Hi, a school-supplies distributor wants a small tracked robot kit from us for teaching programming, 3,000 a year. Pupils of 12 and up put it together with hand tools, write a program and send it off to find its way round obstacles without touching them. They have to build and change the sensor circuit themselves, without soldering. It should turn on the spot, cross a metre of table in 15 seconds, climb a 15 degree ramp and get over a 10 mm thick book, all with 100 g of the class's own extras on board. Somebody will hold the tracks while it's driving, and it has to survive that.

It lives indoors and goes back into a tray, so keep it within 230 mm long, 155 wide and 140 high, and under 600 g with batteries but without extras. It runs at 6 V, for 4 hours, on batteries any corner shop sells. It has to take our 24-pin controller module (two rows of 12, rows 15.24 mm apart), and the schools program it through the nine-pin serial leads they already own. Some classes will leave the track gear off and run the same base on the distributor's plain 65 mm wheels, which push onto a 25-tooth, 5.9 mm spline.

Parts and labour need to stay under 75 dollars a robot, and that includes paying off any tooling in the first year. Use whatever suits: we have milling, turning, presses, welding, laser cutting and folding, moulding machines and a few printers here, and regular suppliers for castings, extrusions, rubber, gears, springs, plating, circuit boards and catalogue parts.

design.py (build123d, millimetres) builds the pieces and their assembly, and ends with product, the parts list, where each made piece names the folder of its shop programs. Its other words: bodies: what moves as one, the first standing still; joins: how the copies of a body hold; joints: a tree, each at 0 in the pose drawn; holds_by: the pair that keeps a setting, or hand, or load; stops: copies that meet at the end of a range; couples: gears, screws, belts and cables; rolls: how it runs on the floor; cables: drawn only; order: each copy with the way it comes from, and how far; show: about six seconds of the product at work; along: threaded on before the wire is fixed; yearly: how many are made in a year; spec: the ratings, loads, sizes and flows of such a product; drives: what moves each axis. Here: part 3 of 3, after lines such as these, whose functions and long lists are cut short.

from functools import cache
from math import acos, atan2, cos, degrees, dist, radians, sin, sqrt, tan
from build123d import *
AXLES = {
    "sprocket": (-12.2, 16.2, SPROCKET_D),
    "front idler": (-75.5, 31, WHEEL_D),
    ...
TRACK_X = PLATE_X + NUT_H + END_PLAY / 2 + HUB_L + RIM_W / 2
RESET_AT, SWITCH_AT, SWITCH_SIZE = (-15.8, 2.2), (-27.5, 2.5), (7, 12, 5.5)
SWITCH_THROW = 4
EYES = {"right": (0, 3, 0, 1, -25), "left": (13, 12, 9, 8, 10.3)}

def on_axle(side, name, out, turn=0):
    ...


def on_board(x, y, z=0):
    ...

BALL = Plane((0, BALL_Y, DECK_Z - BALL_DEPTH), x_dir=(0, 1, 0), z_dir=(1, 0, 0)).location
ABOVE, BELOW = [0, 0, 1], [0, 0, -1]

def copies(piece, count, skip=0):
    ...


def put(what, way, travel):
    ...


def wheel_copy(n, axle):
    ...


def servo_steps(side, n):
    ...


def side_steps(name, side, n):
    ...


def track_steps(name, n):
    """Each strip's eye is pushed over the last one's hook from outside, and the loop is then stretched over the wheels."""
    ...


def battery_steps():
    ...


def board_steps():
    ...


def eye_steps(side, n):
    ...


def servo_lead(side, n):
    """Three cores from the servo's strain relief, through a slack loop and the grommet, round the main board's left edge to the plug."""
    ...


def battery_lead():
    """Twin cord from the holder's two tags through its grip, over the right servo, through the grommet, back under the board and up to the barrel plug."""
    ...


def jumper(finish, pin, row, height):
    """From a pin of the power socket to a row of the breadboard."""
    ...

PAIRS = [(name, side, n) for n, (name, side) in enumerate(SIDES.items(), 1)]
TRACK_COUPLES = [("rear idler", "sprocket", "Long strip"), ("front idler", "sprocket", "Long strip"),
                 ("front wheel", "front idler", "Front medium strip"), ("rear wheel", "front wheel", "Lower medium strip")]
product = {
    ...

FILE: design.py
    "joints": [
        *[{"name": f"{name} {axle}", "type": "hinge", "on": "frame", "moves": f"{name} {axle}", "at": list(on_axle(side, axle, TRACK_X).position), "axis": [1, 0, 0]}
          for name, side, _ in PAIRS for axle in AXLES],
        {"name": "tail ball", "type": "hinge", "on": "frame", "moves": "tail ball", "at": list(BALL.position), "axis": [1, 0, 0]},
        {"name": "power switch", "type": "slide", "on": "frame", "moves": "power switch", "at": list(on_board(*SWITCH_AT, SWITCH_SIZE[2]).position),
         "axis": [0, 1, 0], "range": [0, SWITCH_THROW], "holds_by": ["Switch-1", "Switch slider-1"]},
    ],
    "stops": [{"joint": "power switch", "at": at, "between": ["Switch slider-1", "Switch-1"]} for at in (0, SWITCH_THROW)],
    "couples": [
        *[{"follows": f"{name} {follower}", "drive": f"{name} {driver}", "belt": f"{strip}-{n}",
           "between": [wheel_copy(n, follower), f"Sprocket-{n}" if driver == "sprocket" else wheel_copy(n, driver)]}
          for name, _, n in PAIRS for follower, driver, strip in TRACK_COUPLES],
    ],
    # On the 33 mm pitch circle the servo's 60 rpm are 105 mm/s, and its rated 0.1 N m are 6 N a track
    "drives": [{"joint": f"{name} sprocket", "by": [f"Servo case-{n}", f"Servo output-{n}"], "rated": 0.1, "peak": 0.29, "speed": 360, "brake": False} for name, _, n in PAIRS],
    # All road wheels run on the inside of the tracks, which lie on the floor, and each side has its own speed
    "rolls": {"along": [0, -1, 0], "wheels": [[f"{name} front wheel", wheel_copy(n, "front wheel")] for name, _, n in PAIRS], "driven_by": "right front wheel"},
    # Rails: Vin, 6 V from four AA cells by the twin cord, barrel plug, a resettable 1.6 A fuse, a transistor that blocks a reversed supply, and the switch;
    #        with both servos stalled, fresh cells give 1.5 A at 4.6 V;
    #        the drives' feed, which a detector opens while Vin is above 7 V;
    #        the module's supply, 5 mA at 6 V from the step-up converter, which Vin feeds through a diode and 470 uF, and which works down to 2 V;
    #        Vdd, 5 V and up to 1 A from the regulator: 15 mA for the power lamp and the eyes, and 0.84 A for both servos if the jumper is set to it.
    # Right servo: its own bridge, three-core lead to header X4, line 12. Left servo: the same, line 13.
    # Emitters: lines 1 (right) and 8 (left) through 1 kilohm. Receivers: lines 0 and 9 through 220 ohm; red and black jumpers bring Vdd and ground.
    # Stop: the slide switch's middle position cuts both drives, its rear position everything. There are no brakes and no encoders.
    "cables": [
        *[core for _, side, n in PAIRS for core in servo_lead(side, n)],
        *battery_lead(),
        jumper("red plastic", 4, EYES["right"][0] + 2, 31.5), jumper("black plastic", 9, EYES["right"][0] + 1, 31),
        jumper("red plastic", 3, EYES["left"][0] + 2, 37), jumper("black plastic", 11, EYES["left"][0] + 1, 37.5),
    ],
    "order": [
        {"put": ["Chassis-1"]}, put("Grommet-1", ABOVE, 6), put(copies("Standoff", 4), ABOVE, 5), put(copies("Short screw", 4), BELOW, 35),
        *[step for _, side, n in PAIRS for step in servo_steps(side, n)],
        *[step for pair in PAIRS for step in side_steps(*pair)[:3]],
        *battery_steps(), put("Tail ball-1", [0, 1, 0], 25), put("Split pin-1", [-1, 0, 0], 42),
        *[step for pair in PAIRS for step in side_steps(*pair)[3:]],
        *[step for name, _, n in PAIRS for step in track_steps(name, n)],
        *board_steps(),
        *[step for name, _, n in PAIRS for step in eye_steps(name, n)],
        put(copies("Cell", 3), BELOW, 35), {"put": ["Cell-4"], "path": [[0, 0, -12], [0, -14, -14], [0, 0, -20]]}, put("Power plug-1", [0, 1, 0], 12),
    ],
    "show": [
        {"move": {"right sprocket": 900, "left sprocket": 900}, "seconds": 3, "steady": True},
        {"light": True, "seconds": 0.5},
        {"move": {"right sprocket": 180, "left sprocket": 180}, "seconds": 2.5, "steady": True},
    ],
    "spec": {"grams": 482, "size": [136, 200, 122], "volts": 6, "run_hours": 4},
}
